Hand-over after the visit to an educational toy brand. They will sell under their own name and want us to build it.

They need a solar-powered tracked crawler kit for science lessons, ages 8 and up, styled like a small off-road car. About 20,000 a year. It only has to drive straight.

What they asked for:
- Children build it in class with no tools or glue. No push above 100 N. They must be able to look at the drive afterwards.
- It runs on two AA cells (3 V, 0.9 W on the flat with the headlamp lit), or on the flat from its own panel in full sun. Sunlight must never charge the AA cells.
- On cells: 60 to 120 mm/s on the flat, and up a 40 degree ramp faced with sandpaper.
- It passes over a 10 mm cable lying between the tracks.
- The panel can be set by hand anywhere from flat to 50 degrees.
- The headlamp takes the E10 bulbs that schools stock, 2.5 V and 0.2 A. The panel's terminals take bared wire up to 1 mm, so the panel can serve other experiments.
- Built, it stands in a shelf space 210 long, 160 wide and 180 mm high, at any panel angle. At most 320 g with cells.
- It survives a 0.5 m fall from a bench. A cell put in backwards or a shorted lead does no harm. Toy rules apply, IEC 62115 for the electrics.

Works cost should stay under 8 euros without cells. They compare us with simple motor kits, so this matters.

The maker is a contract toy works with a toolroom, moulding, presswork, turning, milling, printing and hand assembly. Suppliers nearby offer castings, springs, sheet metal, rubber, electronics, motors and packaging.

---

**1. The ramp sets the drive**

At 320 g the crawler weighs 3.1 N, and a 40 degree ramp pulls it back with 3.1 × sin 40° = 2.0 N. At 26.5 mm from axle to floor that is 53 mN·m at the driven axle, plus drag. The tracks need a friction coefficient of tan 40° = 0.84, hence rubber.

**2. One motor, no electronics**

Two motors would steer, but they need a second gear train and a controller. Nobody asked for steering, and the 8 euro aim rules it out. One RF-300 low-current motor drives both rear wheels through a common axle.

**3. Four spur stages instead of a worm**

The motor gives 0.48 mN·m rated and 2.5 stalled, at 3,500 rpm.
- Stages of 10:40, 12:36, 12:36 and 14:42 make 108:1. At 65% efficiency the axle gets 34 mN·m rated and 175 stalled, so the ramp takes about 30% of stall.
- Speed is 3,500 / 108 = 32 rpm, or 3.4 rad/s × 26 mm = 88 mm/s.
- A worm at perhaps 30% efficiency would stall at 81 mN·m, leaving little for the ramp and less for sunlight.

Teeth are module 0.5. At stall the last pair carries 175 / 10.5 = 16.7 N over 3.8 mm of face, roughly 27 MPa with a form factor of 0.33. Acetal yields near 65 MPa and moist nylon near 40, so both stand that; the ramp asks only about 8 MPa. They alternate, so neither runs against itself. The motor's pinion is brass.

The three compound gears turn on 2 mm steel pins that drop into open slots. A child can place them from above, and the cover's stubs close the slots.

**4. Plain bands on crowned wheels**

Link tracks mean dozens of joints to build and pay for. A bought rubber band, 350 mm round when slack and 1 mm thick, is stretched 6%. At a modulus of 1.5 MPa that gives 29 mm² × 1.5 × 0.06 = 2.6 N in each run. With friction of 0.5 over half a turn, the wheel can pass about 3.4 N to its band, against 1.0 N needed on the ramp. A crown of 1.5 mm keeps the band centred without flanges.

The wheels are polypropylene, pressed onto knurled 3 mm steel wire. The rear axle has a collar and a raised 3.4 mm seat for its gear, so the gear passes freely over a wheel's knurl.

**5. Cells low and ahead of the gears**

The cells lie across the nose half, their axes 24 mm above the floor. I estimate the centre of mass 56 mm ahead of the rear contact and 44 mm high, so it tips at atan(56/44) = 52 degrees. With the cells 75 mm further back, the centre would move about 12 mm and the limit would fall to 45 degrees. That is too near the ramp.

The floor stands at 16 mm under the cells and 20.5 mm behind them. Of the chassis, only the pot round the axle gear hangs below 16 mm, at 13.7 mm.

**6. A cell bay that forgives mistakes**

The bay opens downward, so the body stays on for a cell change.
- Two shoulders about 6 mm apart let only a cell's pip reach the plus contact. A reversed cell makes no circuit.
- Ribs stop a cell about 0.55 mm beyond the place of the longest one, so a fall cannot flatten the spring leaf.
- A resettable 0.65 A fuse is the link between the cells, so every short of the pack runs through it. A stalled motor and the lamp draw 0.39 + 0.2 = 0.59 A, only 9% under its hold current. A warm fuse holds less, and the bulb draws more at 3 V, so it may trip in a stall. Its hold current at the highest temperature inside the body must be worked out, and a larger fuse chosen if it falls short.

**7. Sun or cells, never both**

A diode would protect the cells but would waste much of the panel's 1.5 V. A two-pole on-off-on slide switch puts both poles of one source on the motor and leaves the other without a closed circuit. The lamp burns on cells only, which leaves all the panel's current to the motor.

**8. Three solar cells on a hand-set mast**

Three cells of 30 × 59 mm in series give 1.5 V and up to 0.45 A. Half voltage means about half speed and 88 mN·m at stall. Six half cells would give 3 V at half the current and much the same starting torque, with nearly twice the joints.

The cells lie in clear epoxy on a 118 × 69 mm FR4 board. A springy cradle behind it grips a barrel on the post, and shoulders stop the board at 0 and 60 degrees. At 60 its lower edge is still about 3 mm above the roof. Spring clips at both ends take bared wire.

**9. A body held by its own legs**

Screws need a tool. Four legs of the ABS shell snap over nubs on the chassis, with 0.8 mm of overlap. The catch must carry 3.1 N when the toy is lifted by one wing, yet yield to a firm pull. I estimate release at 6 to 20 N.

**10. Wires end in push-on joints**

Eight stranded leads are soldered to the switch on the bench. Two go to the motor and two to the panel's clips. Four end in receptacles for the lamp and the cell contacts, so nothing is soldered in class. The lamp's leads are knotted behind an anchor on the gear cover, with enough slack to lay the shell beside the chassis. The panel's leads have knots inside the tail wall.

**Making**

- ABS, moulded: shell, chassis, gear cover, cell door, bumper, post, cradle. At 20,000 a year moulds pay, and snaps cost no extra piece. Most walls are 1.1 to 1.4 mm, with draft. Slides form the shell's lamp bore and leg windows, and the chassis' journals and nubs.
- PP, moulded: four wheels, parted and gated at the crown, where the band hides the mark.
- Acetal and PA6, moulded: four gears.
- Brass pinion: turned, reamed and hobbed.
- Steel axles: cut from wire and knurled, the rear one headed.
- Phosphor bronze contacts and spring clips, brass tabs: stamped.
- Board: etched and routed.
- Bought: motor, switch, fuse, solar cells, ribbon, epoxy, bands, pins, lamp holder, bulb, receptacles.

**Assembly and service**

At the works:
1. String the solar cells, solder string, tabs and clips, pour the epoxy, glue on the cradle.
2. Bond the pinion to the motor shaft and press the axle gear up to its collar.
3. Solder the fuse to its two contacts, and the leads to switch and motor; crimp on the receptacles.

In class:
1. Clip the contacts over their walls and set the switch on its pegs.
2. Lay in the rear axle, then the third, second and first gears, then the motor. Snap on the cover.
3. Push on the cell receptacles, lay the lamp's and panel's leads in their slots, pass the front axle through, press on the wheels, stretch the bands over, push in the bumper.
4. Fit lamp and post to the shell and connect the lamp. Snap the shell on, clip on the panel and its leads.
5. Insert the cells and shut the door.

For service, the shell pulls off; the gear cover over the drive comes out once its six hooks are pressed back under the floor.

**Check against the brief**

- Size: met. 140 mm wide, about 186 long with the loose leads, 157 high at 60 degrees of tilt.
- Mass: to be weighed. The program estimates 240 g; my tally of pieces comes nearer 275 g.
- Speed on cells: 88 mm/s by calculation, to be tested.
- Driving straight: to be tested. One axle turns both rear wheels alike.
- 40 degree ramp: to be tested. It exceeds the motor's rated torque, so climbs should be short, and dust will cost grip. How long the motor bears 53 mN·m at the axle, against 34 rated, is still to be settled with its supplier.
- Flat running in sun: to be tested.
- 3 V, 0.9 W: not shown. Nominal currents give just that, (0.1 + 0.2) A × 3 V, but the bulb's 0.2 A is for 2.5 V. Fresh cells drive the 2.5 V bulb somewhat harder. The motor's current on the flat must be measured; if the total is over, the lamp needs a series resistor.
- 10 mm cable: met, 13.7 mm clear.
- Panel angle: range met, 0 to 60 degrees; the clip's hold is to be tested.
- E10 bulb: met. 1 mm wire: met, the holes are 1.3 mm.
- No tools or glue in class: met. Push under 100 N: to be tested; the wheels need about 80 N, the hardest step for a child.
- Sight of the drive: to be tested. The shell pulls off by hand, but a child must also free the cover's six hooks with bare fingers. If that fails, the hooks need longer ends to press on.
- Sun never charges the cells: met by the switch.
- Reversed cell: met by the shoulders. Shorts: to be tested with the fuse.
- 0.5 m fall: not met when it lands on a wheel; the rest is to be tested. The axles are the weak spot: 50 N on one wheel gives 50 × 21.6 / 2.65 = 407 MPa, about where soft wire bends. Stopping the fall with 50 N would take 3.1 × 500 / 50 = 31 mm, and wheel and band give far less. Before release both axles must be of thicker, harder steel that comes through the drop, with journals, bores and the push for the wheels worked out again. The model still has the 3 mm wire axles.
- Toy rules and IEC 62115: to be tested.
- 8 euros: not costed. The single motor, the lack of a controller and the bought bands serve it. The thicker, harder axles that the fall calls for will cost more than the present wire.
- 20,000 a year: moulding and stamping suit it, but the works' machine and hand-work hours have yet to be worked out.

design.py (build123d, millimetres) builds the pieces and their assembly, and ends with product, the parts list, where each made piece names the folder of its shop programs. Its other words: bodies: what moves as one, the first standing still; joins: how the copies of a body hold; joints: a tree, each at 0 in the pose drawn; holds_by: the pair that keeps a setting, or hand, or load; flexible: thin and springy; stops: copies that meet at the end of a range; couples: gears, screws, belts and cables; rolls: how it runs on the floor; cables: drawn only; order: each copy with the way it comes from, and how far; show: about six seconds of the product at work; along: threaded on before the wire is fixed; in_place: wound, tied or threaded where it sits; yearly: how many are made in a year; spec: the ratings, loads, sizes and flows of such a product; turn: leaves its place by turning; drives: what moves each axis. Part 1 of 3:

FILE: design.py
"""Solar tracked crawler kit. X runs across the vehicle, the nose points to -Y, the floor is Z = 0."""

from functools import cache
from math import acos, asin, atan2, cos, degrees, hypot, pi, radians, sin, sqrt, tan

from build123d import *


DRAFT = 0.6  # on ribs, hooks and bores

# ---------------------------------------------------------------- wheels, tracks and axles
WHEELBASE = 116
REAR_D, FRONT_D = 48, 36  # at the edge of the tread
WHEEL_W, WHEEL_OUT = 30, 70
WHEEL_WALL, TYRE_EDGE, TYRE_DRAFT, BORE_DRAFT = 0.9, 0.75, 0.7, 0.8  # the tyre thickens by its crown
WHEEL_X = WHEEL_OUT - WHEEL_W / 2
CROWN = 1.5  # keeps the bands centred
TREAD_RIBS, TREAD_DEPTH = 90, 0.6
REAR_DISH, FRONT_DISH = (19, 5, 15.5), (14.7, 4, 13)  # radius at the mouth, radius of the centre hole, depth
DISH_BOW = 1.5
DISH_RIBS, DISH_RIB_D = 3, 8
REAR_TURN, FRONT_TURN = 279, 337  # where the first dish rib points
HUB_D, HUB_IN, HUB_OUT, HUB_GRIP = 6.4, 34, 51.5, 5.5
FRONT_JOURNAL_D = 3.3  # lets the knurl through
HUB_FLOOR, HUB_VENT = 1.3, 1.2  # the axle bottoms in each hub, which sets the end play
TRACK_W, TRACK_T, TRACK_FLATTENS = 29, 1, 22  # the band lies flat again this far from a wheel
TRACK_FLAT, TRACK_GRIP = 175, 0.04  # the band's length laid flat and slack; it is drawn as fitted, stretched 6 % (2.6 N a run)
REAR_Y, FRONT_Y = WHEELBASE / 2, -WHEELBASE / 2
REAR_Z, FRONT_Z = (d / 2 + CROWN + TRACK_T - TRACK_GRIP for d in (REAR_D, FRONT_D))
AXLE_D, AXLE_L, AXLE_CHAMFER, JOURNAL_D = 3, 2 * (HUB_OUT - HUB_FLOOR), 0.4, 3.2
WHEEL_BORE = 2.97  # goes onto its knurl with about 80 N
GEAR_SEAT_D, GEAR_SEAT_BORE, GEAR_SEAT_CONE = 3.4, 3.32, 0.6  # the axle gear passes clear over a wheel's knurl to its own raised one
AXLE_COLLAR_D, AXLE_COLLAR_T = 5.4, 1.2  # the gear is pressed up to it

# ---------------------------------------------------------------- shell
SKIN, SKIN_DRAFT, RIB_T = 1.1, 2, 0.9
RIM = [(-100, 26.3), (-79.8, 26.3), (-69.5, 35.5), (-60, 38.7), (-47, 39.8), (-36, 43.6), (58, 53.9), (72, 52.6), (84.5, 53), (90, 64), (100, 64)]  # y, z
LEDGE_Z = 42
SKIRT_HALF, SKIRT_NOSE, SKIRT_BOW, SKIRT_CORNER, SKIRT_END = 38.4, -90.5, 7.5, 9, -30
NOSE_TIP, NOSE_CORNER, NOSE_COVE = -88.8, (21, -87.2), (23.4, -76.2)  # in plan, at the ledge
NOSE_CORNER_R, NOSE_COVE_R, NOSE_LEAN, NOSE_EDGE = 5, 4, 5, 1.5
POD_BLEND, HOOD_BLEND, CANOPY_BLEND, WINDOW_BLEND = 3, 6, 4, 1.2
# The lofted forms: the height that each rises from, and its rows of y, half width, top, crown and shoulder radius
PODS = 36, [(-92, 36.3, 49.6, 0.8, 7), (-38, 36.6, 63.8, 0.6, 7.5), (2, 36.8, 68.1, 0.6, 8.5)]
BONNET = 36, [(-92, 21.5, 51.5, 1.5, 3), (-68, 22.3, 64.5, 3.5, 5), (-34, 23, 72.3, 3, 6), (2, 23.2, 75.5, 2.5, 6)]
HAUNCH = 37, [(-6, 37.7, 68.8, 1.2, 9.5), (18, 41, 68.2, 4.5, 9), (42, 47, 66.8, 8.5, 6), (64, 46, 63, 7, 5), (81, 26, 57.5, 2, 4)]
FLANK = 38, [(-38, 35, 43.4, 2.5, 2.5), (-9, 45.5, 60.5, 8, 3), (20, 48, 66, 8.5, 3), (48, 46, 64, 7.5, 3)]
CANOPY = 56, [(-18.5, 21, 79.3, 2, 8.5), (0, 21.3, 88.7, 2.5, 9.5), (17, 21.5, 93, 3, 11), (37, 21.5, 93.4, 3, 11)]
WINDOWS = 57, [(-8, 24.6, 76, 1, 6.5), (13, 24.8, 84, 1.5, 8), (37, 24.6, 87, 1.5, 9)]
HOOP = 55, [(12, 25.5, 94.2, 2.5, 15), (53, 25.3, 93.2, 2.5, 15)]
BACK = 46, [(47.5, 25.9, 94.1, 2.5, 15.3), (58, 24.8, 89.5, 2.5, 13.5), (69, 23, 77, 2, 10)]
BOOMS = 44, [(40, 6.1, 73, 0.4, 4), (54, 8.9, 73, 0.4, 4), (71, 9.3, 72, 0.4, 4), (89, 9.7, 72.8, 0.4, 4.5)]
HOOD = 52, [(-60, 12.9, 76.6, 11.6, 1.5), (-46, 15, 74.7, 9, 1.5), (-28, 15, 71.6, 4.6, 1.5)]
COLLAR = 50, [(-72.5, 11.4, 77.3, 0.3, 10.6), (-57, 11.4, 77.6, 0.3, 10.6)]
BEAD = 52, [(-60.2, 12.1, 78.1, 0.3, 11.2), (-58.2, 12.1, 78.1, 0.3, 11.2)]  # between hood and collar
BOOM_X = 19.3
HOOP_EDGE = [(15, 64), (27, 71), (31, 82), (32.5, 96)]  # y, z: the hoop's front edge sweeps round the side windows
WING_PLAN = [(34.5, -44), (68, 18.5), (68.8, 62), (52, 75), (24, 84)]  # x, y
WING_SIDE = [(-50, 42.8), (19, 54.2), (39, 60), (58, 60.2), (90, 54.4)]  # y, z
WING_CORNER, WING_EDGE = 14, 3.5
SUNK_PLAN = [(43.5, -19), (62.5, 20), (61.5, 42.5), (43.5, 39.5)]  # the sunk panel on each wing
SUNK_SIDE = [(-30, 44.9), (20, 53.1), (33, 57.9), (50, 58.7)]
FLUTES, FLUTE_PITCH = 5, 6.2
FLUTE_LINE = [(14.5, 90.8), (0, 87.5), (-13, 81.6)]  # y, z of the middle flute's bottom
LAMP_Z, LAMP_OPENING, COLLAR_LEAN, COLLAR_EDGE = 67, 17.2, 21, 1.2
SCOOP_D, SCOOP_FALL, SCOOP_AT = 22, 9.5, (-71, 57.8)
SLOT_Y, SLOT_L, SLOT_W = -47, 3.6, 3.4  # a pin through it frees the lamp holder's latch
BULKHEAD_YS, BULKHEAD_T, BULKHEAD_HALF, BULKHEAD_FOOT = (-58.8, -50.2), 1.2, 12, 58.8
LEG_X, LEG_W, LEG_T, LEG_TIP = 36.2, 12, 1.2, (0.6, 1.5)  # the tip's lead-in: across and along
LATCHES = [(-49, 26.5, LEDGE_Z - 0.6), (40, 38.5, 70)]  # y, z and root height of the legs that catch on the chassis
NUB_W, NUB_H, NUB_BARB, NUB_LAND = 3, 2.6, 0.8, 0.3
NUB_RAMP, NUB_RETURN = 30, 45  # the nubs carry the vehicle by one wing; a firm lift there, 6 to 20 N, frees that side
FORK_W, FORK_PLAY, FORK_DEPTH, FORK_TIP = 2.5, 0.1, 4.5, (1.5, 3)  # a prong inside the chassis' wall keeps each leg over its nub
BARB, LATCH_GAP = 0.5, 0.2  # of the snaps
SOCKET_TOP, SOCKET_DEPTH, SOCKET_L, SOCKET_W, SOCKET_RIM = 95, 9, 14.6, 7, 2.6

# ---------------------------------------------------------------- chassis and bumper
WALL = 1.1
TUB_HALF, TUB_FRONT, TUB_REAR, TUB_CORNER, TUB_DRAFT = 33.3, -80, 76, 5, 0.8
LOW_FLOOR, HIGH_FLOOR, FLOOR_RAMP = 16, 20.5, (-17, -10)
TUB_RIM = [(-110, 38), (-40, 38), (52, 51.5), (110, 51.5)]  # y, z
JOURNAL_X, JOURNAL_PAD, JOURNAL_JOG = 30.4, 6.8, 3.2  # the rear axle drops in behind its journals and slides forward under their roofs
BUMPER_W, BUMPER_Z0, BUMPER_Z1, BUMPER_NOSE, BUMPER_BOW = 41, 24.3, 37.7, -92.3, 1
BUMPER_RIBS, BUMPER_PITCH, BUMPER_RIB_D, BUMPER_RIB_H, BUMPER_FOOT = 10, 4, 6, 0.55, 1.8
TAB_X, TAB_T, TAB_SLIT, TAB_FREE = 9, 1.2, 1.3, 8  # the bumper's barbed tabs
PROP_X, PROP_Y, PROP_LEAD_IN = 15, (-88, -82), (2, 3)  # two ribs stand behind the shell's skirt, and keep a knock from levering the bumper down
SHELF_W, SHELF_L, SHELF_TAPER, GUSSET_X, GUSSET_H = 24, 9.5, 1, 8, 4.5  # the shelf carries the bumper while the shell is off
LEAD_NOTCH_X, LEAD_NOTCH_W, LEAD_NOTCH_Z = 8, 1.1, 47  # the panel's leads leave the tail wall here, each with a knot inside

# ---------------------------------------------------------------- drive: 10:40, 12:36, 12:36 and 14:42 make 108:1
MODULE, PRESSURE_ANGLE, SHIFT, BACKLASH = 0.5, 20, 0.3, 0.1
MOTOR_TEETH, AXLE_TEETH = 10, 42
COMPOUNDS = [(40, 12), (36, 12), (36, 14)]  # teeth of wheel and pinion
# Along X: where each compound gear begins, its wheel begins, its pinion begins and ends, and where it ends
COMPOUND_X = [(-1.8, -1.2, 1.3, 5.5, 14.3), (1.9, 2.5, 4.9, 9.1, 14.3), (-1.8, 6, 8.5, 13.7, 14.3)]
PINION_LEAD_IN, PINION_TIP = 0.2, 0.9  # the tip of each pinion is cut back to this many modules
PINION_X, AXLE_GEAR_X, AXLE_HUB_X = (-2.4, 2.1), (9.6, 13.4), (8.2, 16.3)
SLEEVE_D, THRUST_D, AXLE_HUB_D = 4, 5.2, 6.4
PINION_THRUST_D, GATE_BESIDE = 3.6, 0.85  # each compound gear's gate lies beside its thrust collar, which stands higher than the vestige
GATE_RECESS_W, GATE_RECESS_DEPTH = 1.8, 0.6  # in the end of the axle gear's hub, which seats on the collar
PIN_D, PIN_L, PIN_SLOT, PIN_LEAD_IN, GEAR_BORE = 2, 20, 2.1, 0.5, 2.2  # ISO 2338 pins
PINION_BORE = 2.03  # reamed, with room for retaining compound
CASE_X, PAD_DEPTH, PAD_W = (-4, 16.5), 2, 5  # the span of the pins' slots
THRUST_PLAY = 0.2  # at the axle's collar and at its gear's hub
SHAFT_Z = 35
DECK_Z = SHAFT_Z + 2.3
DECK_X, DECK_Y, WIRE_BAY_X, WIRE_BAY_Y = 24.5, (-5, 68), -24, (5, 22)  # the bays are open to the side, so the cover lifts off past the wires
HOOK_X, HOOK_W, SIDE_HOOK_X, COVER_PLAY = 20, 6, 19.8, 0.1  # the side hook holds the third pin down against 24 N at stall
ANCHOR_Y, ANCHOR_XS, ANCHOR_SLOT, ANCHOR_H = 0, (-25.5, -22.5), 1.2, 5  # the lamp's leads lie in two slots on the cover, each with a knot behind
MOTOR_D, MOTOR_L, MOTOR_X, BOSS_D, BOSS_L, SHAFT_D, SHAFT_L = 24.4, 12.3, -5.4, 6.2, 1.6, 2, 8  # RF-300 can
OUTLET_W, OUTLET_L, OUTLET_R = 6, 2.5, (7.5, 11.5)  # the motor's lead outlet, which also keys it
PAIRS = [(MOTOR_TEETH, COMPOUNDS[0][0]), (COMPOUNDS[0][1], COMPOUNDS[1][0]), (COMPOUNDS[1][1], COMPOUNDS[2][0]), (COMPOUNDS[2][1], AXLE_TEETH)]
CENTRES = [MODULE * (a + b) / 2 for a, b in PAIRS]
THIRD_Y = REAR_Y - sqrt(CENTRES[3] ** 2 - (SHAFT_Z - REAR_Z) ** 2)
MOTOR_Y, *PIN_YS = (THIRD_Y - sum(CENTRES[k:3]) for k in range(4))
RATIOS = [b / a for a, b in PAIRS]
REDUCTION = RATIOS[0] * RATIOS[1] * RATIOS[2] * RATIOS[3]

# ---------------------------------------------------------------- cell bay, contacts and selector
AA_D, AA_L, AA_SEAT = 14.3, 50.3, 14.8  # IEC R6: 49.2 to 50.5 long, 14.5 across at most; the pip is 5.5 across at most and 1 high at least
AA_YS, AA_WAYS = (-43.2, -27), (1, -1)  # and the side that each cell's plus points to
DOOR_T, DOOR_GAP = 1.2, 0.3
DOOR_HALF = 26.5  # the lugs centre the door; its ends leave room for the gate's vestige
DOOR_TOP = LOW_FLOOR + DOOR_T
AA_Z, VAULT_Z = DOOR_TOP + AA_D / 2, DOOR_TOP + AA_SEAT / 2
BAY_X, BAY_Y = 27, (AA_YS[0] - AA_SEAT / 2, AA_YS[1] + AA_SEAT / 2)
BAY_ROOF, BAY_TOP, GUARD_H = VAULT_Z + AA_SEAT / 2 + WALL + 0.4, AA_Z + 15, 1.5
VALLEY, BARRIER_L, BARRIER_T, LEAF_WINDOW = 4.2, 8, 1, 5.8  # a barrier parts the two contacts at each end
PIP_GAP, PIP_RECESS = 6.1, 0.6  # two shoulders let only the pip reach a plus contact
CELL_STOP_X, CELL_STOP_GAP, CELL_STOP_RAMP = 24.4, 8.2, 30  # two ribs stop each cell before a knock can flatten its minus leaf
MARK_X, MARK_L, MARK_W = 14, 5, 1.2  # plus and minus signs, moulded through the bay's roof
LUG_X, LUG_W, LUG_REACH, DOOR_SWING = 16, 6, 1.8, 25
DOOR_HINGE = BAY_Y[0] - WALL - 0.25, DOOR_TOP  # y, z: the edge of the floor that the lugs turn on
CATCH_Y, CATCH_W, CATCH_T, CATCH_BARB = -9, 14, 1.3, 0.8  # the door's V-catch opens under 4.5 N on its tab
CATCH_BOW, CATCH_R, CATCH_LEANS = (-14.3, 28.5), 0.9, (8, 28)
STRIP_T, STRIP_R = 0.3, 0.6
CLIP_GAP, CLIP_WALL = 2 * STRIP_R, 1.3  # each contact's hairpin is a little closer than the wall that it grips
MINUS_TAPER, PLUS_TAPER = 1.8, 3.5  # degrees: the wall thins toward each hairpin's bend, which sits snug at a leaf and clear at a tongue
# A bent strip is a run: flat, bend angle, flat, ...
CELL_CONTACT_RUN, CELL_CONTACT_W = (6, 180, 1.5, -14, 13.5, 44, 4.8), 7
CELL_CONTACT_FREE = 8  # degrees that the leaf springs out without a cell: 1.9 N on the shortest, 4 N on the longest
PLUS_CONTACT_RUN, PLUS_W, PLUS_NECK = (6, 180, 21), 5.2, 1.5
TAG_RUN, TAG_HOLE_AT = (0.5, -180, 15.2), 1.8  # each contact's outer leg folds back up, and ends in a blade that stands free above the wall
SOLDER_HOLE = 1.2
TOOTH, CHEEK_GAP, CHEEK_H = [(3, 0), (4.6, 0.5), (4.6, 0)], 0.2, 1  # a barb on each edge of a contact's outer leg bites into a rib of the wall
FUSE_D, FUSE_T, FUSE_PITCH, FUSE_LEAD_D, FUSE_ABOVE, FUSE_LAP = 9.7, 3, 5.1, 0.5, 6, 4  # radial PTC fuse
SWITCH_X, SWITCH_Y = -24, 39.5
SWITCH_HOOK_X = -15  # a second side hook of the gear cover takes a thumb's push on the knob
SIDE_HOOKS = [(1, SIDE_HOOK_X, THIRD_Y), (-1, SWITCH_HOOK_X, SWITCH_Y)]  # the way that each barb points, x and y
SWITCH_L, SWITCH_W, SWITCH_H, SWITCH_PLATE, SWITCH_PLATE_T = 16, 8, 7.5, 28, 0.5
SWITCH_HOLES, SWITCH_HOLE_D, PEG_D, PEG_H = 23, 2.6, 2.45, 3
SWITCH_LUG, SWITCH_LUG_PITCH = (2, 0.5, 4), (4, 5)
KNOB_W, KNOB_H, SLIDER_TRAVEL = 4, 5, 6

# ---------------------------------------------------------------- lamp (E10)
E10_D, E10_PITCH, E10_L, GLASS_D, GLASS_AT = 9.5, 1.81, 11, 11, 6.3
HOLDER_D, HOLDER_L, HOLDER_FLANGE, HOLDER_KEY = 11.4, 13.6, 13.6, 2
BLADE_W, BLADE_T, BLADE_L, BLADE_TIP, BLADE_AT, RECEPTACLE_L = 2.8, 0.5, 6.5, 0.6, (2.5, -1), 11.5  # DIN 46244 blades

# ---------------------------------------------------------------- panel
PANEL_AT, PANEL_TILT = (0, 35.6, 127.6), 48  # the middle of its face
BOARD_L, BOARD_W, BOARD_T, BOARD_R = 118, 69, 1.0, 3.5
BOARD_HOLE_D, BOARD_HOLES = 1.5, (111, 60)
CELL_L, CELL_W, CELL_T, CELL_PITCH, CELL_CORNER = 59, 30, 0.3, 31.7, 1.5
GRID_LINES, GRID_W, GRID_T, GRID_MARGIN = 10, 0.9, 0.12, 2
RIBBON_W, RIBBON_T, RIBBON_STEP, RIBBON_SHORT, RIBBON_LAP = 1.6, 0.15, 0.8, 1.5, 1.8  # it ends short of a cell's far edge, and laps onto a tab
SEAL_T, SEAL_EDGE = 0.9, 0.6  # bonded in the resin, the cells see 0.03 % of strain under 10 N on the board's end
TERMINAL_RUN, TERMINAL_W, TERMINAL_T, TERMINAL_R, TERMINAL_X = (10.4, -90, 0.8, 90, 5.7), 6.5, 0.61, 0.8, 48.7
TERMINAL_HOLES = (3, 7.5)
END_STEP_X = (CELL_PITCH + CELL_W / 2 + TERMINAL_X) / 2  # where an end ribbon steps, midway between cell and tab
SPRING_RUN, SPRING_W, SPRING_T, SPRING_R, SPRING_X, SPRING_END = (16.4, 176, 18.2), 5.6, 0.46, 1.3, 64.5, 12.6
SPRING_FREE = 9  # degrees that the leaf opens without a wire: it presses a stripped lead with 4.5 N
EAR_AT, EAR_W, EAR_H, EAR_R, EAR_HOLE, EAR_BEND = 2, 2.8, 6, 1.2, 1.3, 1.4
EAR_STEP_W, EAR_STEP_H = 1.2, 3.4  # the leaf lands on a step of each ear once the holes are open, so a pinch cannot set it
NECK_W, NECK_L, RELIEF_W, RELIEF_DEPTH = 4.2, 3.6, 0.8, 0.1
PANEL_WIRE_D = 0.7
EAR_RUN = (NECK_W / 2 + 0.2 - EAR_BEND, 90, EAR_H - EAR_BEND - SPRING_T)  # from the clip's middle line
EAR_STEP_RUN = (*EAR_RUN[:2], EAR_STEP_H - EAR_BEND - SPRING_T)
TILT_RANGE = (0, 60)
PIVOT_BEHIND, PIVOT_BELOW = 9.2, 4
BARREL_D, BARREL_L, BARREL_WALL, STOP_REACH = 10, 14, 1.3, 9
STEM_T, STEM_RIB_X, POST_HOOK_W = 1.6, 4, 5.8
GATE_GROOVE_W, GATE_GROOVE_DEPTH = 3.2, 0.6  # under the post's foot, over the vestige of the shell's gate
JAW_T, JAW_OPEN, JAW_GRIP, CRADLE_L = 1.2, 68, 0.22, 40  # forced past a stop, the clip comes off unharmed
PANEL = Location(PANEL_AT, (PANEL_TILT, 0, 0))
PIVOT = (PANEL * Pos(0, -PIVOT_BELOW, -PIVOT_BEHIND)).position


# ================================================================ shapes that several pieces use
def slope(angle):
    return tan(radians(angle))


def polar(radius, angle):
    return radius * cos(radians(angle)), radius * sin(radians(angle))


def outline(points, radius=0):
    """A closed polygon, with rounded corners if a radius is given."""
    with BuildSketch(mode=Mode.PRIVATE) as sketch:
        with BuildLine():
            FilletPolyline(*points, radius=radius, close=True) if radius else Polyline(*points, close=True)
        make_face()
    return sketch.sketch


def drawn_across(points, x0, x1, radius=0):
    """An outline (y, z) drawn out along X."""
    with BuildPart(mode=Mode.PRIVATE) as prism:
        extrude(Plane.YZ.offset(x0) * outline(points, radius), amount=x1 - x0, dir=(1, 0, 0))
    return prism.part


def drawn_along(points, y0, y1):
    """An outline (x, z) drawn out along Y."""
    with BuildPart(mode=Mode.PRIVATE) as prism:
        extrude(Plane.XZ.offset(-y0) * outline(points), amount=y1 - y0, dir=(0, 1, 0))
    return prism.part


def under(line, radius):
    """All that lies below a line (y, z) with rounded corners."""
    with BuildPart(mode=Mode.PRIVATE) as prism:
        with BuildSketch(Plane.YZ):
            with BuildLine():
                FilletPolyline(*line, radius=radius)
                Polyline(line[-1], (line[-1][0], -10), (line[0][0], -10), line[0])
            make_face()
        extrude(amount=100, both=True)
    return prism.part


def drafted(plan, at, heights, angle, inset=0):
    """A plan outline that has its size at the height at and narrows upward; inset gives the room inside it."""
    wire = plan.face().outer_wire()
    with BuildPart(mode=Mode.PRIVATE) as prism:
        gaps = [(at - z) * slope(angle) - inset for z in heights]
        loft([Pos(0, 0, z) * Face(wire.offset_2d(gap, kind=Kind.INTERSECTION) if gap else wire) for z, gap in zip(heights, gaps)], ruled=True)
    return prism.part


def rib(xs, ys, root, tip, draft=DRAFT):
    """An upright block that spans xs and ys at the height tip, and thickens toward root."""
    grow = 2 * abs(tip - root) * slope(draft)
    with BuildPart(mode=Mode.PRIVATE) as block:
        for z, more in ((root, grow), (tip, 0)):
            with BuildSketch(Plane.XY.offset(z)):
                with Locations((sum(xs) / 2, sum(ys) / 2)):
                    Rectangle(abs(xs[1] - xs[0]) + more, abs(ys[1] - ys[0]) + more)
        loft(ruled=True)
    return block.part


def about(middle, width):
    return middle - width / 2, middle + width / 2


def both_sides(shape):
    """A shape and its mirror image across the vehicle."""
    return [shape, shape.mirror(Plane.YZ)]


def rod_across(y, z, d, xs):
    """A cylinder along X."""
    with BuildPart(mode=Mode.PRIVATE) as rod:
        with BuildSketch(Plane.YZ.offset(min(xs))):
            with Locations((y, z)):
                Circle(d / 2)
        extrude(amount=abs(xs[1] - xs[0]))
    return rod.part


def journal(y, z, d, xs, top=60):
    """The room of a half journal that opens upward."""
    r, wider = d / 2, (top - z) * slope(DRAFT)
    with BuildPart(mode=Mode.PRIVATE) as slot:
        with BuildSketch(Plane.YZ.offset(min(xs))):
            with BuildLine():
                ThreePointArc((y - r, z), (y, z - r), (y + r, z))
                Polyline((y + r, z), (y + r + wider, top), (y - r - wider, top), (y - r, z))
            make_face()
        extrude(amount=abs(xs[1] - xs[0]))
    return slot.part


def turned(profile):
    """A closed profile (r, z) revolved about Z."""
    with BuildPart(mode=Mode.PRIVATE) as solid:
        revolve(Plane.XZ * outline(profile), Axis.Z)
    return solid.part


def parted(plan, depth):
    """A plan outline drawn both ways from the parting plane, with draft."""
    with BuildPart(mode=Mode.PRIVATE) as solid:
        add(drafted(plan, 0, (0, depth), DRAFT))
        mirror(about=Plane.XY)
    return solid.part


# ================================================================ shell
def arch(half, top, crown, shoulder, base):
    """A section of the shell: drafted sides, round shoulders and a crowned top."""
    foot = half + (top - crown - base) * slope(SKIN_DRAFT)
    with BuildSketch(mode=Mode.PRIVATE) as section:
        with BuildLine():
            Polyline((-half, top - crown), (-foot, base), (foot, base), (half, top - crown))
            ThreePointArc((half, top - crown), (0, top), (-half, top - crown))
        make_face()
        fillet(section.vertices().sort_by(Axis.Y)[-2:], shoulder)
    return section.sketch


def form(sizes, wall, front=None, back=None):
    """A form lofted through its rows; with wall, the room inside it.
    front, back: lean and edge radius of an end that shows, and the height at which it stands at its row's y."""
    base, rows = sizes
    with BuildPart(mode=Mode.PRIVATE) as body:
        for k, (y, half, top, crown, shoulder) in enumerate(rows):
            a, b = rows[max(k - 1, 0)], rows[min(k + 1, len(rows) - 1)]
            side, roof = (wall * hypot(1, (b[i] - a[i]) / (b[0] - a[0])) for i in (1, 2))
            with BuildSketch(Plane.XZ.offset(-y)):
                add(arch(half - side, top - roof, crown * (half - side) / half, shoulder - wall, base))
        loft()
        for end, y, way in ((front, rows[0][0], 1), (back, rows[-1][0], -1)):
            if end:
                lean, edge, height = end
                face = Plane((0, y, height), z_dir=(0, way * cos(radians(lean)), -sin(radians(lean)))).offset(wall + 0.01)
                split(bisect_by=face)
                if edge - wall > 0.5:
                    cap = body.faces().filter_by(face).sort_by_distance(face.origin)[0]
                    fillet([e for e in cap.edges() if e.bounding_box().max.Z > height + 0.5], edge - wall)
    return body.part


def skirt(wall):
    """The band round the nose, whose top runs back along the sides as a sill."""
    corner = SKIRT_NOSE + SKIRT_BOW
    with BuildSketch(mode=Mode.PRIVATE) as plan:
        with BuildLine():
            Polyline((-SKIRT_HALF, corner), (-SKIRT_HALF, SKIRT_END), (SKIRT_HALF, SKIRT_END), (SKIRT_HALF, corner))
            ThreePointArc((SKIRT_HALF, corner), (0, SKIRT_NOSE), (-SKIRT_HALF, corner))
        make_face()
        fillet(plan.vertices().sort_by(Axis.Y)[:2], SKIRT_CORNER)
    with BuildPart(mode=Mode.PRIVATE) as band:
        add(drafted(plan.sketch, LEDGE_Z, (20, LEDGE_Z - wall), 1, wall))
        if not wall:
            fillet(band.edges().group_by(Axis.Z)[-1], 0.8)
    return band.part


def blended(a, b, radius, where):
    """Two forms joined, with a blend along each crease whose bounding box where accepts."""
    with BuildPart(mode=Mode.PRIVATE) as body:
        add([a, b])
        fillet([e for e in new_edges(a, b, combined=body.part) if where(e.bounding_box())], radius)
    return body.part


def bonnet(wall):
    """The bonnet between its pods; a cove leads from its nose to the front of each."""
    (x0, y0), (x1, y1) = NOSE_CORNER, NOSE_COVE
    with BuildSketch(mode=Mode.PRIVATE) as plan:
        with BuildLine():
            Polyline((-x0, y0), (-x1, y1), (-45, y1), (-45, 10), (45, 10), (45, y1), (x1, y1), (x0, y0))
            ThreePointArc((x0, y0), (0, NOSE_TIP), (-x0, y0))
        make_face()
        fillet(plan.vertices().sort_by(Axis.Y)[:2], NOSE_CORNER_R)
        fillet([v for v in plan.vertices() if abs(abs(v.X) - x1) < 0.01], NOSE_COVE_R)
    forms = blended(form(BONNET, wall), form(PODS, wall), POD_BLEND + wall, lambda box: box.min.Z > LEDGE_Z and box.size.Y > 1)
    front = drafted(plan.sketch, LEDGE_Z, (30, 78), NOSE_LEAN, wall)
    with BuildPart(mode=Mode.PRIVATE) as body:
        add(forms)
        add(front, mode=Mode.INTERSECT)
        if not wall:
            fillet([e for e in new_edges(forms, front, combined=body.part) if e.bounding_box().max.Z > LEDGE_Z], NOSE_EDGE)
    return body.part


def scoop(wall):
    """Lets the bulb's light down onto the road."""
    fall = Vector(0, -cos(radians(SCOOP_FALL)), -sin(radians(SCOOP_FALL)))
    with BuildPart(mode=Mode.PRIVATE) as cutter:
        with BuildSketch(Plane((0, *SCOOP_AT), (1, 0, 0), fall).offset(-6 - wall)):
            with Locations((0, SCOOP_D / 2)):
                Circle(SCOOP_D / 2 + wall)
        extrude(amount=30)
    return cutter.part


def wings(wall):
    plan = outline([*WING_PLAN, *((-x, y) for x, y in reversed(WING_PLAN))], WING_CORNER)
    with BuildPart(mode=Mode.PRIVATE) as body:
        add(drafted(plan, 54, (30, 70), SKIN_DRAFT, wall))
        add(under([(y, z - wall) for y, z in WING_SIDE], 25), mode=Mode.INTERSECT)
        edges = [(e, e.bounding_box()) for e in body.edges()]
        fillet([e for e, box in edges if box.min.Z > 35 and box.min.X * box.max.X > 0], WING_EDGE - wall)
    return body.part


def sunk_panel(wall):
    with BuildPart(mode=Mode.PRIVATE) as panel:
        add(drafted(outline(SUNK_PLAN, 1.5), 58, (44 - wall, 72), -4, -wall))
        add(under([(y, z - wall) for y, z in SUNK_SIDE], 6), mode=Mode.SUBTRACT)
    return panel.part


def hoop(wall):
    edge = [(y + wall, z - wall * (k < 2)) for k, (y, z) in enumerate(HOOP_EDGE)]
    with BuildPart(mode=Mode.PRIVATE) as body:
        add(form(HOOP, wall, back=(2, 0, 55)))
        with BuildSketch(Plane.YZ):
            with BuildLine():
                Spline(*edge)
                Polyline(edge[-1], (edge[-1][0] + 0.2, 100), (0, 100), (0, edge[0][1] - 3), edge[0])
            make_face()
        extrude(amount=40, both=True, mode=Mode.SUBTRACT)
    return body.part


def flutes(wall):
    """V-grooves down the canopy, deep at their upper ends; with wall, the ridges that they make inside."""
    _, half, _, crown, _ = CANOPY[1][1]
    with BuildPart(mode=Mode.PRIVATE) as cutters:
        for k in range(FLUTES):
            x = (k - FLUTES // 2) * FLUTE_PITCH
            for n, (y, z) in enumerate(FLUTE_LINE):
                lean = 0 if n else 15
                with BuildSketch(Plane((x, y + wall * (n == 0), z - crown * (x / half) ** 2 - 1.5 * wall), (1, 0, 0), (0, -cos(radians(lean)), sin(radians(lean))))):
                    Polygon((0, 0), (2.9, 3), (-2.9, 3), align=None)
            loft()
    return cutters.part


@cache
def shell_form(wall):
    """The shell's outer body as one solid; with wall, the room inside it."""
    with BuildPart(mode=Mode.PRIVATE) as tail:
        add([wings(wall), form(FLANK, wall), form(HAUNCH, wall, front=(2, 0, 45), back=(2, 0, 45))])
        add(both_sides(sunk_panel(wall)), mode=Mode.SUBTRACT)
    canopy = form(CANOPY, wall, front=(27, 7, 70))
    hooded = blended(form(HOOD, wall), bonnet(wall), HOOD_BLEND + wall, lambda box: box.max.Y > SLOT_Y)
    with BuildPart(mode=Mode.PRIVATE) as nose:
        add(blended(canopy, hooded, CANOPY_BLEND + wall, lambda box: box.min.Z > LAMP_Z and box.min.Y < 0))
        add(blended(canopy, form(WINDOWS, wall, front=(12, 5, 62)), WINDOW_BLEND + wall, lambda box: box.max.Z > 60 and box.min.Y < 30))
        add([scoop(wall), flutes(wall)], mode=Mode.SUBTRACT)
        add([form(COLLAR, wall, front=(COLLAR_LEAN, COLLAR_EDGE, 58), back=(2, 0, 58)), skirt(wall)])
        if not wall:
            add(form(BEAD, 0, front=(1, 0.6, 60), back=(1, 0.6, 60)))
    with BuildPart(mode=Mode.PRIVATE) as cabin:
        add([hoop(wall), form(BACK, wall, front=(3, 0, 60), back=(12, 5, 62))])
        add(both_sides(Pos(BOOM_X, 0, 0) * form(BOOMS, wall, back=(14, 3, 59))))
    with BuildPart(mode=Mode.PRIVATE) as body:
        add([tail.part, nose.part, cabin.part])
    return body.part


def rim_height(y):
    """How high the chassis' wall stands at y."""
    (y0, z0), (y1, z1) = TUB_RIM[1:3]
    return z0 + (z1 - z0) * min(max((y - y0) / (y1 - y0), 0), 1)


def shell_legs():
    """On one side: two legs that hang outside the chassis' wall, each with a rib that stands on that wall and forks over it."""
    (tip_x, tip_z), (fork_x, fork_z) = LEG_TIP, FORK_TIP
    with BuildPart(mode=Mode.PRIVATE) as legs:
        for y, z, root in LATCHES:
            end, rim = z - 3, rim_height(y + RIB_T / 2)
            prong, low = TUB_HALF + (rim - LOW_FLOOR) * slope(TUB_DRAFT) - WALL - FORK_PLAY, rim - FORK_DEPTH
            fork = [(prong - FORK_W - 0.4, 70), (prong - FORK_W, low), (prong - fork_x, low), (prong - 0.02, low + fork_z), (prong, rim), (LEG_X + 0.4, rim), (LEG_X + 0.7, 70)]
            with BuildPart(mode=Mode.PRIVATE) as web:
                add(drawn_along(fork, *about(y, LEG_W)))
                add(rib((0, LEG_X + 5), about(y, RIB_T), 71, low - 1), mode=Mode.INTERSECT)
            add([rib((LEG_X, LEG_X + LEG_T), about(y, LEG_W), root, end), web.part])
            add(drawn_along([(LEG_X - tip_x, end + 2 * tip_z), (LEG_X + 2 * tip_x, end - tip_z), (LEG_X - tip_x, end - tip_z)], *about(y, LEG_W + 1)), mode=Mode.SUBTRACT)
    return legs.part


def leg_windows(out=SKIRT_HALF + 1):
    """On one side: the windows that the chassis' nubs catch in."""
    with BuildPart(mode=Mode.PRIVATE) as windows:
        for y, z, _ in LATCHES:
            with Locations((LEG_X - 1, y, z - LATCH_GAP / 2)):
                Box(out - LEG_X + 1, NUB_W + 2 * LATCH_GAP, NUB_H + 2 * LATCH_GAP, align=(Align.MIN, Align.CENTER, Align.MIN))
    return windows.part


def lamp_bore(out=-74):
    """The opening in the lamp's collar, and the holder's bore through both bulkheads."""
    with BuildPart(mode=Mode.PRIVATE) as bore:
        with Locations(Plane((0, 0, LAMP_Z), (1, 0, 0), (0, -1, 0))):
            steps = -out, -BULKHEAD_YS[0] + 3, -BULKHEAD_YS[1] - 2
            add(turned([(0, steps[0]), (LAMP_OPENING / 2, steps[0]), (LAMP_OPENING / 2, steps[1]), (HOLDER_D / 2 + 0.1, steps[1]), (HOLDER_D / 2 + 0.1, steps[2]), (0, steps[2])]))
    return bore.part


def roof_holes():
    """The post's socket, and the slot over the holder's latch."""
    with BuildPart(mode=Mode.PRIVATE) as holes:
        add(rib(about(0, SOCKET_L), about(PIVOT.Y, SOCKET_W), SOCKET_TOP + 1, SOCKET_TOP - SOCKET_DEPTH - 0.5))
        add(rib(about(0, SLOT_W), about(SLOT_Y + 0.1, SLOT_L - 0.2), 78, LAMP_Z + HOLDER_D / 2 + 0.2, 2))
    return holes.part


@cache
def shell_outside():
    """The outer body, with the level seat for the post."""
    with BuildPart(mode=Mode.PRIVATE) as body:
        add(shell_form(0))
        add(rib(about(0, SOCKET_L + 2 * SOCKET_RIM), about(PIVOT.Y, SOCKET_W + 2 * SOCKET_RIM), SOCKET_TOP - 4, SOCKET_TOP, 5))
    return body.part


@cache
def shell_hollow():
    """The room inside the shell and below its rim, less all that hangs into it."""
    with BuildPart(mode=Mode.PRIVATE) as bulkheads:
        for y in BULKHEAD_YS:
            add(rib(about(0, 2 * BULKHEAD_HALF), (y + 0.1, y + BULKHEAD_T), 82, BULKHEAD_FOOT))
        add(rib(about(0, HOLDER_KEY + 0.2), (-62, -45), 55, LAMP_Z), mode=Mode.SUBTRACT)  # keyway
    sleeve = rib(about(0, SOCKET_L + 2 * WALL), about(PIVOT.Y, SOCKET_W + 2 * WALL), SOCKET_TOP, SOCKET_TOP - SOCKET_DEPTH)
    with BuildPart(mode=Mode.PRIVATE) as hollow:
        add(shell_form(SKIN))
        add(under(RIM, 5))
        add([*both_sides(shell_legs()), bulkheads.part, sleeve], mode=Mode.SUBTRACT)
    return hollow.part


def make_shell():
    with BuildPart() as shell:
        add(shell_outside())
        add(shell_hollow(), mode=Mode.SUBTRACT)
        add([lamp_bore(), roof_holes(), *both_sides(leg_windows())], mode=Mode.SUBTRACT)
    return shell.part


# ================================================================ chassis, gear cover and bumper
def tub(wall):
    """The chassis' outer body with the pot under the axle gear, open at the top; with wall, the room inside it."""
    plan = outline([(-TUB_HALF, TUB_FRONT), (TUB_HALF, TUB_FRONT), (TUB_HALF, TUB_REAR), (-TUB_HALF, TUB_REAR)], TUB_CORNER)
    floor = [(-100, LOW_FLOOR), (FLOOR_RAMP[0], LOW_FLOOR), (FLOOR_RAMP[1], HIGH_FLOOR), (100, HIGH_FLOOR)]
    with BuildPart(mode=Mode.PRIVATE) as pot:
        with BuildSketch(Plane.YZ):
            with Locations((REAR_Y + JOURNAL_JOG / 2, REAR_Z)):
                SlotCenterToCenter(JOURNAL_JOG, MODULE * (AXLE_TEETH + 2) + 1.4 + 2 * (WALL - wall))
        extrude(amount=25)
        add(rib((AXLE_GEAR_X[0] - 1 - WALL + wall, AXLE_GEAR_X[1] + 1 + WALL - wall), about(REAR_Y, 40), REAR_Z - 2, 10, 1), mode=Mode.INTERSECT)
    with BuildPart(mode=Mode.PRIVATE) as body:
        add(drafted(plan, LOW_FLOOR, (10, 56 + wall), -TUB_DRAFT, wall))
        add(under([(y - wall * 0.3, z + wall) for y, z in floor], 4), mode=Mode.SUBTRACT)
        sides = [(e, e.bounding_box()) for e in body.edges()]
        rim = [e for e, box in sides if box.max.Z < HIGH_FLOOR + 2 and (box.size.X < TUB_HALF or abs(box.center().Y) > TUB_REAR - 2)]
        fillet(rim, 1.8 - wall)
        add(pot.part)
    return body.part


def contact_wall(x, way, floor, top, places, width):
    """A wall, its inner face at x and its outside toward way, that contacts are clipped over; it tapers under each contact's outer leg."""
    half, face = width / 2 + CHEEK_GAP, x + way * CLIP_WALL
    ends = places[0] - half - WALL, places[-1] + half + WALL
    edges = [ends[0], *(y + side * half for y in places for side in (-1, 1)), ends[1]]
    foot, rise = top - CELL_CONTACT_RUN[0], CELL_CONTACT_RUN[0] + GUARD_H
    root = face + way * rise * slope(DRAFT)
    with BuildPart(mode=Mode.PRIVATE) as wall:
        add(rib((x, face), ends, floor, top + GUARD_H))
        for y, plus_way in zip(places, AA_WAYS):
            lean = slope(PLUS_TAPER if plus_way == way else MINUS_TAPER)
            add(drawn_along([(root - way * h * lean, foot + h) for h in (-1, rise + 1)] + [(root + way, foot + rise + 1)], *about(y, 2 * half + WALL)), mode=Mode.SUBTRACT)
        for y0, y1 in zip(edges[::2], edges[1::2]):
            add([rib((face - way * 0.5, face + way * CHEEK_H), ys, floor, top + GUARD_H) for ys in ([(y0, y1)] if y1 - y0 < 3 * WALL else [(y0, y0 + WALL), (y1 - WALL, y1)])])
        for y in places:
            add(rib(about(face, 6), about(y, 2 * half - 0.1), top + 3, top), mode=Mode.SUBTRACT)
    return wall.part


def vaults(wall):
    """The cell bay's two vaults, open below; with wall, the room inside them."""
    (y0, y1), out = AA_YS, WALL - wall
    r, foot, valley = AA_SEAT / 2 + out, LOW_FLOOR + (-1 if wall else WALL / 2), 0 if wall else VALLEY
    wider, inward = (VAULT_Z - foot) * slope(DRAFT), sqrt(r ** 2 - valley ** 2)
    with BuildPart(mode=Mode.PRIVATE) as body:
        with BuildSketch(Plane.YZ):
            with BuildLine():
                front = ThreePointArc((y0 - r, VAULT_Z), (y0, VAULT_Z + r), (y0 + inward, VAULT_Z + valley))
                back = ThreePointArc((y1 + r, VAULT_Z), (y1, VAULT_Z + r), (y1 - inward, VAULT_Z + valley))
                Line(front @ 1, back @ 1)
                Polyline(front @ 0, (y0 - r - wider, foot), (y1 + r + wider, foot), back @ 0)
            make_face()
        extrude(amount=TUB_HALF, both=True)
        if wall:  # windows that the contacts come down through, and the signs of each cell's poles
            for y, way in zip(AA_YS, AA_WAYS):
                add(both_sides(rib((BAY_X - LEAF_WINDOW, TUB_HALF), about(y, CELL_CONTACT_W + 2 * CHEEK_GAP), VAULT_Z, BAY_ROOF + 1)))
                add(both_sides(rib(about(MARK_X, MARK_L), about(y, MARK_W), VAULT_Z, BAY_ROOF + 1)))
                add(rib(about(way * MARK_X, MARK_W), about(y, MARK_L), VAULT_Z, BAY_ROOF + 1))
        half = BAY_X - (BAY_TOP + GUARD_H - BAY_ROOF) * slope(DRAFT) + out
        add(rib((-half, half), (-80, 0), foot - 1, BAY_ROOF), mode=Mode.INTERSECT)
    return body.part


def cell_stop(way, y):
    """A rib beside a minus leaf. It meets the upper half of the cell's end; its ramp lets the cell swing in."""
    across, up = polar(1, CELL_STOP_RAMP)
    with BuildPart(mode=Mode.PRIVATE) as stop:
        add(rib((way * CELL_STOP_X, way * (BAY_X + 1)), about(y, WALL), BAY_ROOF + 1, DOOR_TOP))
        split(bisect_by=Plane((way * CELL_STOP_X, y, AA_Z), z_dir=(way * across, 0, up)))
    return stop.part


@cache
def bay_room():
    """The room for the cells, less their stops, the barriers and the shoulders, which also seat the door; and the notches for its lugs and tongue."""
    face = BAY_X + (CLIP_WALL - CLIP_GAP) / 2 - STRIP_T - PIP_RECESS + (AA_Z - DOOR_TOP) * slope(DRAFT)
    with BuildPart(mode=Mode.PRIVATE) as room:
        add(vaults(WALL))
        add(both_sides(rib((BAY_X - BARRIER_L, BAY_X + 1), about(sum(AA_YS) / 2, BARRIER_T), VAULT_Z + 1, DOOR_TOP)), mode=Mode.SUBTRACT)
        for y, way in zip(AA_YS, AA_WAYS):
            for side in (1, -1):
                add(rib((way * face, way * (BAY_X + 1)), (y + side * PIP_GAP / 2, y + side * (PIP_GAP / 2 + WALL)), BAY_ROOF + 1, DOOR_TOP), mode=Mode.SUBTRACT)
                add(cell_stop(-way, y + side * (CELL_STOP_GAP + WALL) / 2), mode=Mode.SUBTRACT)
        add(both_sides(rib(about(LUG_X, LUG_W + 0.4), (DOOR_HINGE[0], AA_YS[0]), LOW_FLOOR - 1, DOOR_TOP + DOOR_T + 0.3)))
        add(rib(about(0, CATCH_W + 1), (AA_YS[1], CATCH_BOW[0]), LOW_FLOOR - 1, DOOR_TOP))
        add(rib(about(0, CATCH_W + 0.8), (BAY_Y[1] + WALL + 0.25, CATCH_Y), LOW_FLOOR - 1, HIGH_FLOOR + WALL + 0.5))
    return room.part


def rear_journal(out=TUB_HALF + 2):
    """On one side: the slot down the wall, and the journal that lies ahead of its foot."""
    r, y, top = JOURNAL_D / 2, REAR_Y + JOURNAL_JOG, TUB_RIM[-1][1] + 1
    wider = (top - REAR_Z) * slope(DRAFT)
    with BuildPart(mode=Mode.PRIVATE) as slot:
        with BuildSketch(Plane.YZ.offset(JOURNAL_X - 1)):
            with BuildLine():
                ThreePointArc((REAR_Y, REAR_Z + r), (REAR_Y - r, REAR_Z), (REAR_Y, REAR_Z - r))
                Polyline((REAR_Y, REAR_Z - r), (y + r, REAR_Z - r), (y + r + wider, top), (y - r - wider, top), (y - r, REAR_Z + r), (REAR_Y, REAR_Z + r))
            make_face()
        extrude(amount=out - JOURNAL_X + 1)
    return slot.part


def pin_slots():
    """Each gear drops in with its pin, whose ends lie in two slots with flared mouths."""
    r = PIN_SLOT / 2
    flare = lambda y: [(y, DECK_Z - 2 * (r + PIN_LEAD_IN)), (y + r + 2 * PIN_LEAD_IN, DECK_Z + 2 * PIN_LEAD_IN), (y - r - 2 * PIN_LEAD_IN, DECK_Z + 2 * PIN_LEAD_IN)]
    with BuildPart(mode=Mode.PRIVATE) as slots:
        for y in PIN_YS:
            add([journal(y, SHAFT_Z, PIN_SLOT, CASE_X, DECK_Z + 0.5), drawn_across(flare(y), *CASE_X)])
    return slots.part


def floor_holes():
    """Slots for the cover's hooks and for the selector's knob."""
    top = HIGH_FLOOR + WALL
    with BuildPart(mode=Mode.PRIVATE) as holes:
        for y, way in zip(DECK_Y, (-1, 1)):
            add(both_sides(rib(about(HOOK_X, HOOK_W + 0.5), (y - way * 1.8, y + way * 0.28), HIGH_FLOOR - 1, top)))
        add([rib((x - way * 1.8, x + way * 0.28), about(y, HOOK_W + 0.5), HIGH_FLOOR - 1, top) for way, x, y in SIDE_HOOKS])
        add(rib(about(SWITCH_X, KNOB_W + 0.6), about(SWITCH_Y, KNOB_W + SLIDER_TRAVEL + 0.6), HIGH_FLOOR - 1, top))
    return holes.part


def lead_notches():
    with BuildPart(mode=Mode.PRIVATE) as notches:
        add(both_sides(rib(about(LEAD_NOTCH_X, LEAD_NOTCH_W), about(TUB_REAR, 6), TUB_RIM[-1][1] + 1, LEAD_NOTCH_Z - PANEL_WIRE_D / 2, 2)))
    return notches.part


def bumper_slot():
    with BuildPart(mode=Mode.PRIVATE) as slot:
        with Locations((0, TUB_FRONT + 2, BUMPER_Z0)):
            Box(2 * TAB_X + 0.2, 3, BUMPER_FOOT + 0.15, align=(Align.CENTER, Align.MAX, Align.MIN))
    return slot.part


def bumper_shelf():
    """A gusseted shelf on the front wall, level with the floor of the bumper's slot."""
    root, tip, under_side = TUB_FRONT + WALL / 2, TUB_FRONT - SHELF_L, BUMPER_Z0 - WALL
    plan = outline([(SHELF_W / 2, root), (-SHELF_W / 2, root), (SHELF_TAPER - SHELF_W / 2, tip), (SHELF_W / 2 - SHELF_TAPER, tip)])
    with BuildPart(mode=Mode.PRIVATE) as gusset:
        add(drawn_across([(root, under_side + 0.5), (tip + 1, under_side + 0.5), (tip + 1, under_side), (root, under_side - GUSSET_H)], 0, SHELF_W))
        add(rib(about(GUSSET_X, RIB_T), (tip, root + 1), BUMPER_Z0, LOW_FLOOR + 2), mode=Mode.INTERSECT)
    with BuildPart(mode=Mode.PRIVATE) as shelf:
        extrude(Pos(0, 0, under_side) * plan, amount=WALL + 1, dir=(0, 0, 1))
        split(bisect_by=Plane((0, root, BUMPER_Z0), z_dir=(0, *polar(1, 90 + DRAFT))), keep=Keep.BOTTOM)
        add(both_sides(gusset.part))
    return shelf.part

def make_chassis():
    low, high = LOW_FLOOR + WALL / 2, HIGH_FLOOR + WALL / 2  # ribs are rooted inside the floor
    in_wall = TUB_HALF - WALL / 2
    with BuildPart(mode=Mode.PRIVATE) as motor_cradle:
        for x in (MOTOR_X - 3, MOTOR_X - MOTOR_L + 2.5):
            add(rib(about(x, WALL), about(MOTOR_Y, MOTOR_D + 2.6), high, SHAFT_Z - 1.5))
        add(journal(MOTOR_Y, SHAFT_Z, MOTOR_D + 0.04, (-20, 0)), mode=Mode.SUBTRACT)
    with BuildPart(mode=Mode.PRIVATE) as gear_case:
        add(rib((CASE_X[0] - WALL, CASE_X[0] - 0.1), (MOTOR_Y - 8, THIRD_Y + 3.5), high, DECK_Z))
        add(rib((CASE_X[1] + 0.1, CASE_X[1] + WALL), (PIN_YS[0] - 3.5, REAR_Y + JOURNAL_JOG + 4), high, DECK_Z))  # the axle gear's hub bears on it
        collar = AXLE_HUB_X[0] - AXLE_COLLAR_T - THRUST_PLAY
        add(rib((collar - WALL, collar), (REAR_Y - 3.4, REAR_Y + JOURNAL_JOG + 4), high, REAR_Z + 1.5))  # and the axle's collar on this
        add(drawn_across([(REAR_Y - AXLE_D / 2 - 0.4 - (z - REAR_Z) * slope(DRAFT), z) for z in (REAR_Z - AXLE_D / 2 - 0.4, DECK_Z + 1)]
                         + [(REAR_Y + JOURNAL_JOG + AXLE_D / 2 + 0.4 + (z - REAR_Z) * slope(DRAFT), z) for z in (DECK_Z + 1, REAR_Z - AXLE_D / 2 - 0.4)], 0, 20, 1.8), mode=Mode.SUBTRACT)
        for y in PIN_YS:
            add(rib((CASE_X[0] - 0.5, CASE_X[0] + PAD_DEPTH), about(y, PAD_W), high, DECK_Z))
            add(rib((CASE_X[1] - PAD_DEPTH, CASE_X[1] + 0.5), about(y, PAD_W), high, DECK_Z))
        add(rib((CASE_X[0] - 0.5, COMPOUND_X[1][0] - 0.2), (PIN_YS[1] + 1.3, PIN_YS[1] + 2.8), high, SHAFT_Z + 1.2))  # takes the second gear's thrust
        add([journal(MOTOR_Y, SHAFT_Z, BOSS_D + 0.1, (-8, -3)), pin_slots()], mode=Mode.SUBTRACT)
    with BuildPart() as chassis:
        add(tub(0))
        add(under(TUB_RIM, 5), mode=Mode.INTERSECT)
        add(tub(WALL), mode=Mode.SUBTRACT)
        add([motor_cradle.part, gear_case.part, bumper_shelf()])
        # the cell bay opens downward; its end walls rise to carry the contacts
        add([vaults(0), *(contact_wall(way * BAY_X, way, low, BAY_TOP, AA_YS, CELL_CONTACT_W) for way in (1, -1))])
        add(bay_room(), mode=Mode.SUBTRACT)
        # two pegs for the selector, and under the floor a tick for each of its three places
        add([Pos(SWITCH_X, y, high) * turned([(0, 0), (PEG_D / 2, 0), (PEG_D / 2, PEG_H - 0.8), (PEG_D / 2 - 0.5, PEG_H), (0, PEG_H)]) for y in about(SWITCH_Y, SWITCH_HOLES)])
        add([rib((SWITCH_X + KNOB_W, SWITCH_X + 2 * KNOB_W), about(SWITCH_Y + k * SLIDER_TRAVEL / 2, 1), high, HIGH_FLOOR - 0.3) for k in (-1, 0, 1)])
        # journals of both axles
        add(both_sides(rib((JOURNAL_X, in_wall), about(FRONT_Y, JOURNAL_PAD), low + 0.2, FRONT_Z + JOURNAL_PAD / 2)))
        add(both_sides(rib((JOURNAL_X, in_wall + 0.1), about(REAR_Y + JOURNAL_JOG / 2, JOURNAL_PAD + JOURNAL_JOG), high + 0.2, DECK_Z)))
        add(rod_across(FRONT_Y, FRONT_Z, FRONT_JOURNAL_D, (-40, 40)), mode=Mode.SUBTRACT)
        add(both_sides(rear_journal()), mode=Mode.SUBTRACT)
        # nubs that the shell's legs snap over; their ramps reach back to the wall, and centre the shell
        peak, land = LEG_X + NUB_BARB, NUB_BARB / slope(NUB_RETURN)
        nub = (TUB_HALF, 0), (LEG_X, 0), (peak, land), (peak, land + NUB_LAND), (TUB_HALF, land + NUB_LAND + (peak - TUB_HALF) / slope(NUB_RAMP))
        for y, z, _ in LATCHES:
            add(both_sides(drawn_along([(x, z + h) for x, h in nub], *about(y, NUB_W))))
        add([floor_holes(), lead_notches(), bumper_slot()], mode=Mode.SUBTRACT)
    return chassis.part


def catch_sides():
    """What the door's catch lies within, across the vehicle."""
    return rib(about(0, CATCH_W), (-30, 0), LOW_FLOOR, CATCH_BOW[1] + 3)


def make_cell_door():
    """Two lugs hook over the floor ahead of the bay; a V-catch snaps over it behind, and its tab hangs below the floor's ramp."""
    y0, y1 = BAY_Y[0] + DOOR_GAP, BAY_Y[1] - DOOR_GAP / 2
    bow, catch, tab = Vector(CATCH_BOW), HIGH_FLOOR + WALL + COVER_PLAY, CATCH_Y - 0.15
    angles = 180 - CATCH_LEANS[0], 90, CATCH_LEANS[1]
    outer, inner = ([bow + Vector(polar(r, angle)) for angle in angles] for r in (CATCH_R + CATCH_T, CATCH_R))
    foot = lambda point: point.X - (point.Y - DOOR_TOP) * slope(CATCH_LEANS[0])
    knee = inner[2].Y - (tab - CATCH_T - inner[2].X) / slope(CATCH_LEANS[1])
    with BuildPart(mode=Mode.PRIVATE) as spring:
        with BuildSketch(Plane.YZ):
            with BuildLine():
                ThreePointArc(*outer)
                Polyline(outer[2], (CATCH_Y + CATCH_BARB, catch + 0.4), (CATCH_Y + CATCH_BARB, catch), (tab, catch), (tab - 0.08, DOOR_TOP), (tab - CATCH_T + 0.08, DOOR_TOP), (tab - CATCH_T, knee), inner[2])
                ThreePointArc(*inner)
                Polyline(inner[0], (foot(inner[0]), DOOR_TOP), (foot(inner[0]) - 0.2, LOW_FLOOR), (y1 - 1, LOW_FLOOR), (y1 - 1, DOOR_TOP), (foot(outer[0]), DOOR_TOP), outer[0])
            make_face()
        extrude(amount=CATCH_W, both=True)
        add(catch_sides(), mode=Mode.INTERSECT)
    tip, top = DOOR_HINGE[0] - LUG_REACH, DOOR_TOP + DOOR_T
    with BuildPart() as door:
        with BuildSketch(Plane.XY.offset(LOW_FLOOR)):
            with Locations((0, (y0 + y1) / 2)):
                RectangleRounded(2 * DOOR_HALF, y1 - y0, 0.5)
        extrude(amount=DOOR_T)
        add(both_sides(drawn_across([(tip, DOOR_TOP), (y0 + 3, DOOR_TOP), (y0 + 1.5, top), (tip + 0.8, top), (tip, top - 0.5)], *about(LUG_X, LUG_W))))
        add(spring.part)
    return door.part


def cover_humps(wall):
    """The hood over the gears and the barrel over the motor; with wall, the room inside them."""
    out = WALL - wall
    top = SHAFT_Z + MODULE * COMPOUNDS[0][0] / 2 + 1.4 + out
    with BuildPart(mode=Mode.PRIVATE) as hood:
        add(drawn_across([(MOTOR_Y - 13 - 1.5 * out, 30), (PIN_YS[0] - 7 - 0.4 * out, top), (THIRD_Y + 4.5 + 0.4 * out, top), (REAR_Y + 14 + 1.6 * out, 30)], -10, 25, 2 + out))
        add(rib((CASE_X[0] + PAD_DEPTH + 0.1 - out, CASE_X[1] - PAD_DEPTH - 0.1 + out), (-20, 90), DECK_Z - wall, 50), mode=Mode.INTERSECT)
    with BuildPart(mode=Mode.PRIVATE) as recess:  # ahead of the motor's shoulder, where barrel and hood share a wall
        add(rod_across(MOTOR_Y, SHAFT_Z, MOTOR_D - 1.8, (-25, 0)))
        add(rib((MOTOR_X - 1, CASE_X[0] + PAD_DEPTH - WALL - 0.1), (-20, 40), DECK_Z - wall, 50), mode=Mode.INTERSECT)
    with BuildPart(mode=Mode.PRIVATE) as humps:
        add(rod_across(MOTOR_Y, SHAFT_Z, MOTOR_D + 0.3 + 2 * out, (-25, 0)))
        add(rib((MOTOR_X - MOTOR_L - 0.25 - out, MOTOR_X + 0.1 + 3 * out), (-20, 40), DECK_Z - wall, 50), mode=Mode.INTERSECT)
        add(hood.part)
        if wall:
            add([recess.part, rod_across(MOTOR_Y, SHAFT_Z, BOSS_D + 1, (MOTOR_X - 1, 0))])
    return humps.part


def outlet_notch():
    """Keys the motor by its lead outlet."""
    back = MOTOR_X - MOTOR_L
    return rib((WIRE_BAY_X - 1, back + 1), about(MOTOR_Y, OUTLET_W + 0.25), DECK_Z - 1, SHAFT_Z + OUTLET_R[1] + 0.2)


def over_side_hooks():
    """The windows in the deck above the side hooks' barbs."""
    return [rib((x + way * 0.01, x + way * (BARB + 1.2)), about(y, HOOK_W + 0.06), DECK_Z + WALL + 1, HIGH_FLOOR - COVER_PLAY) for way, x, y in SIDE_HOOKS]
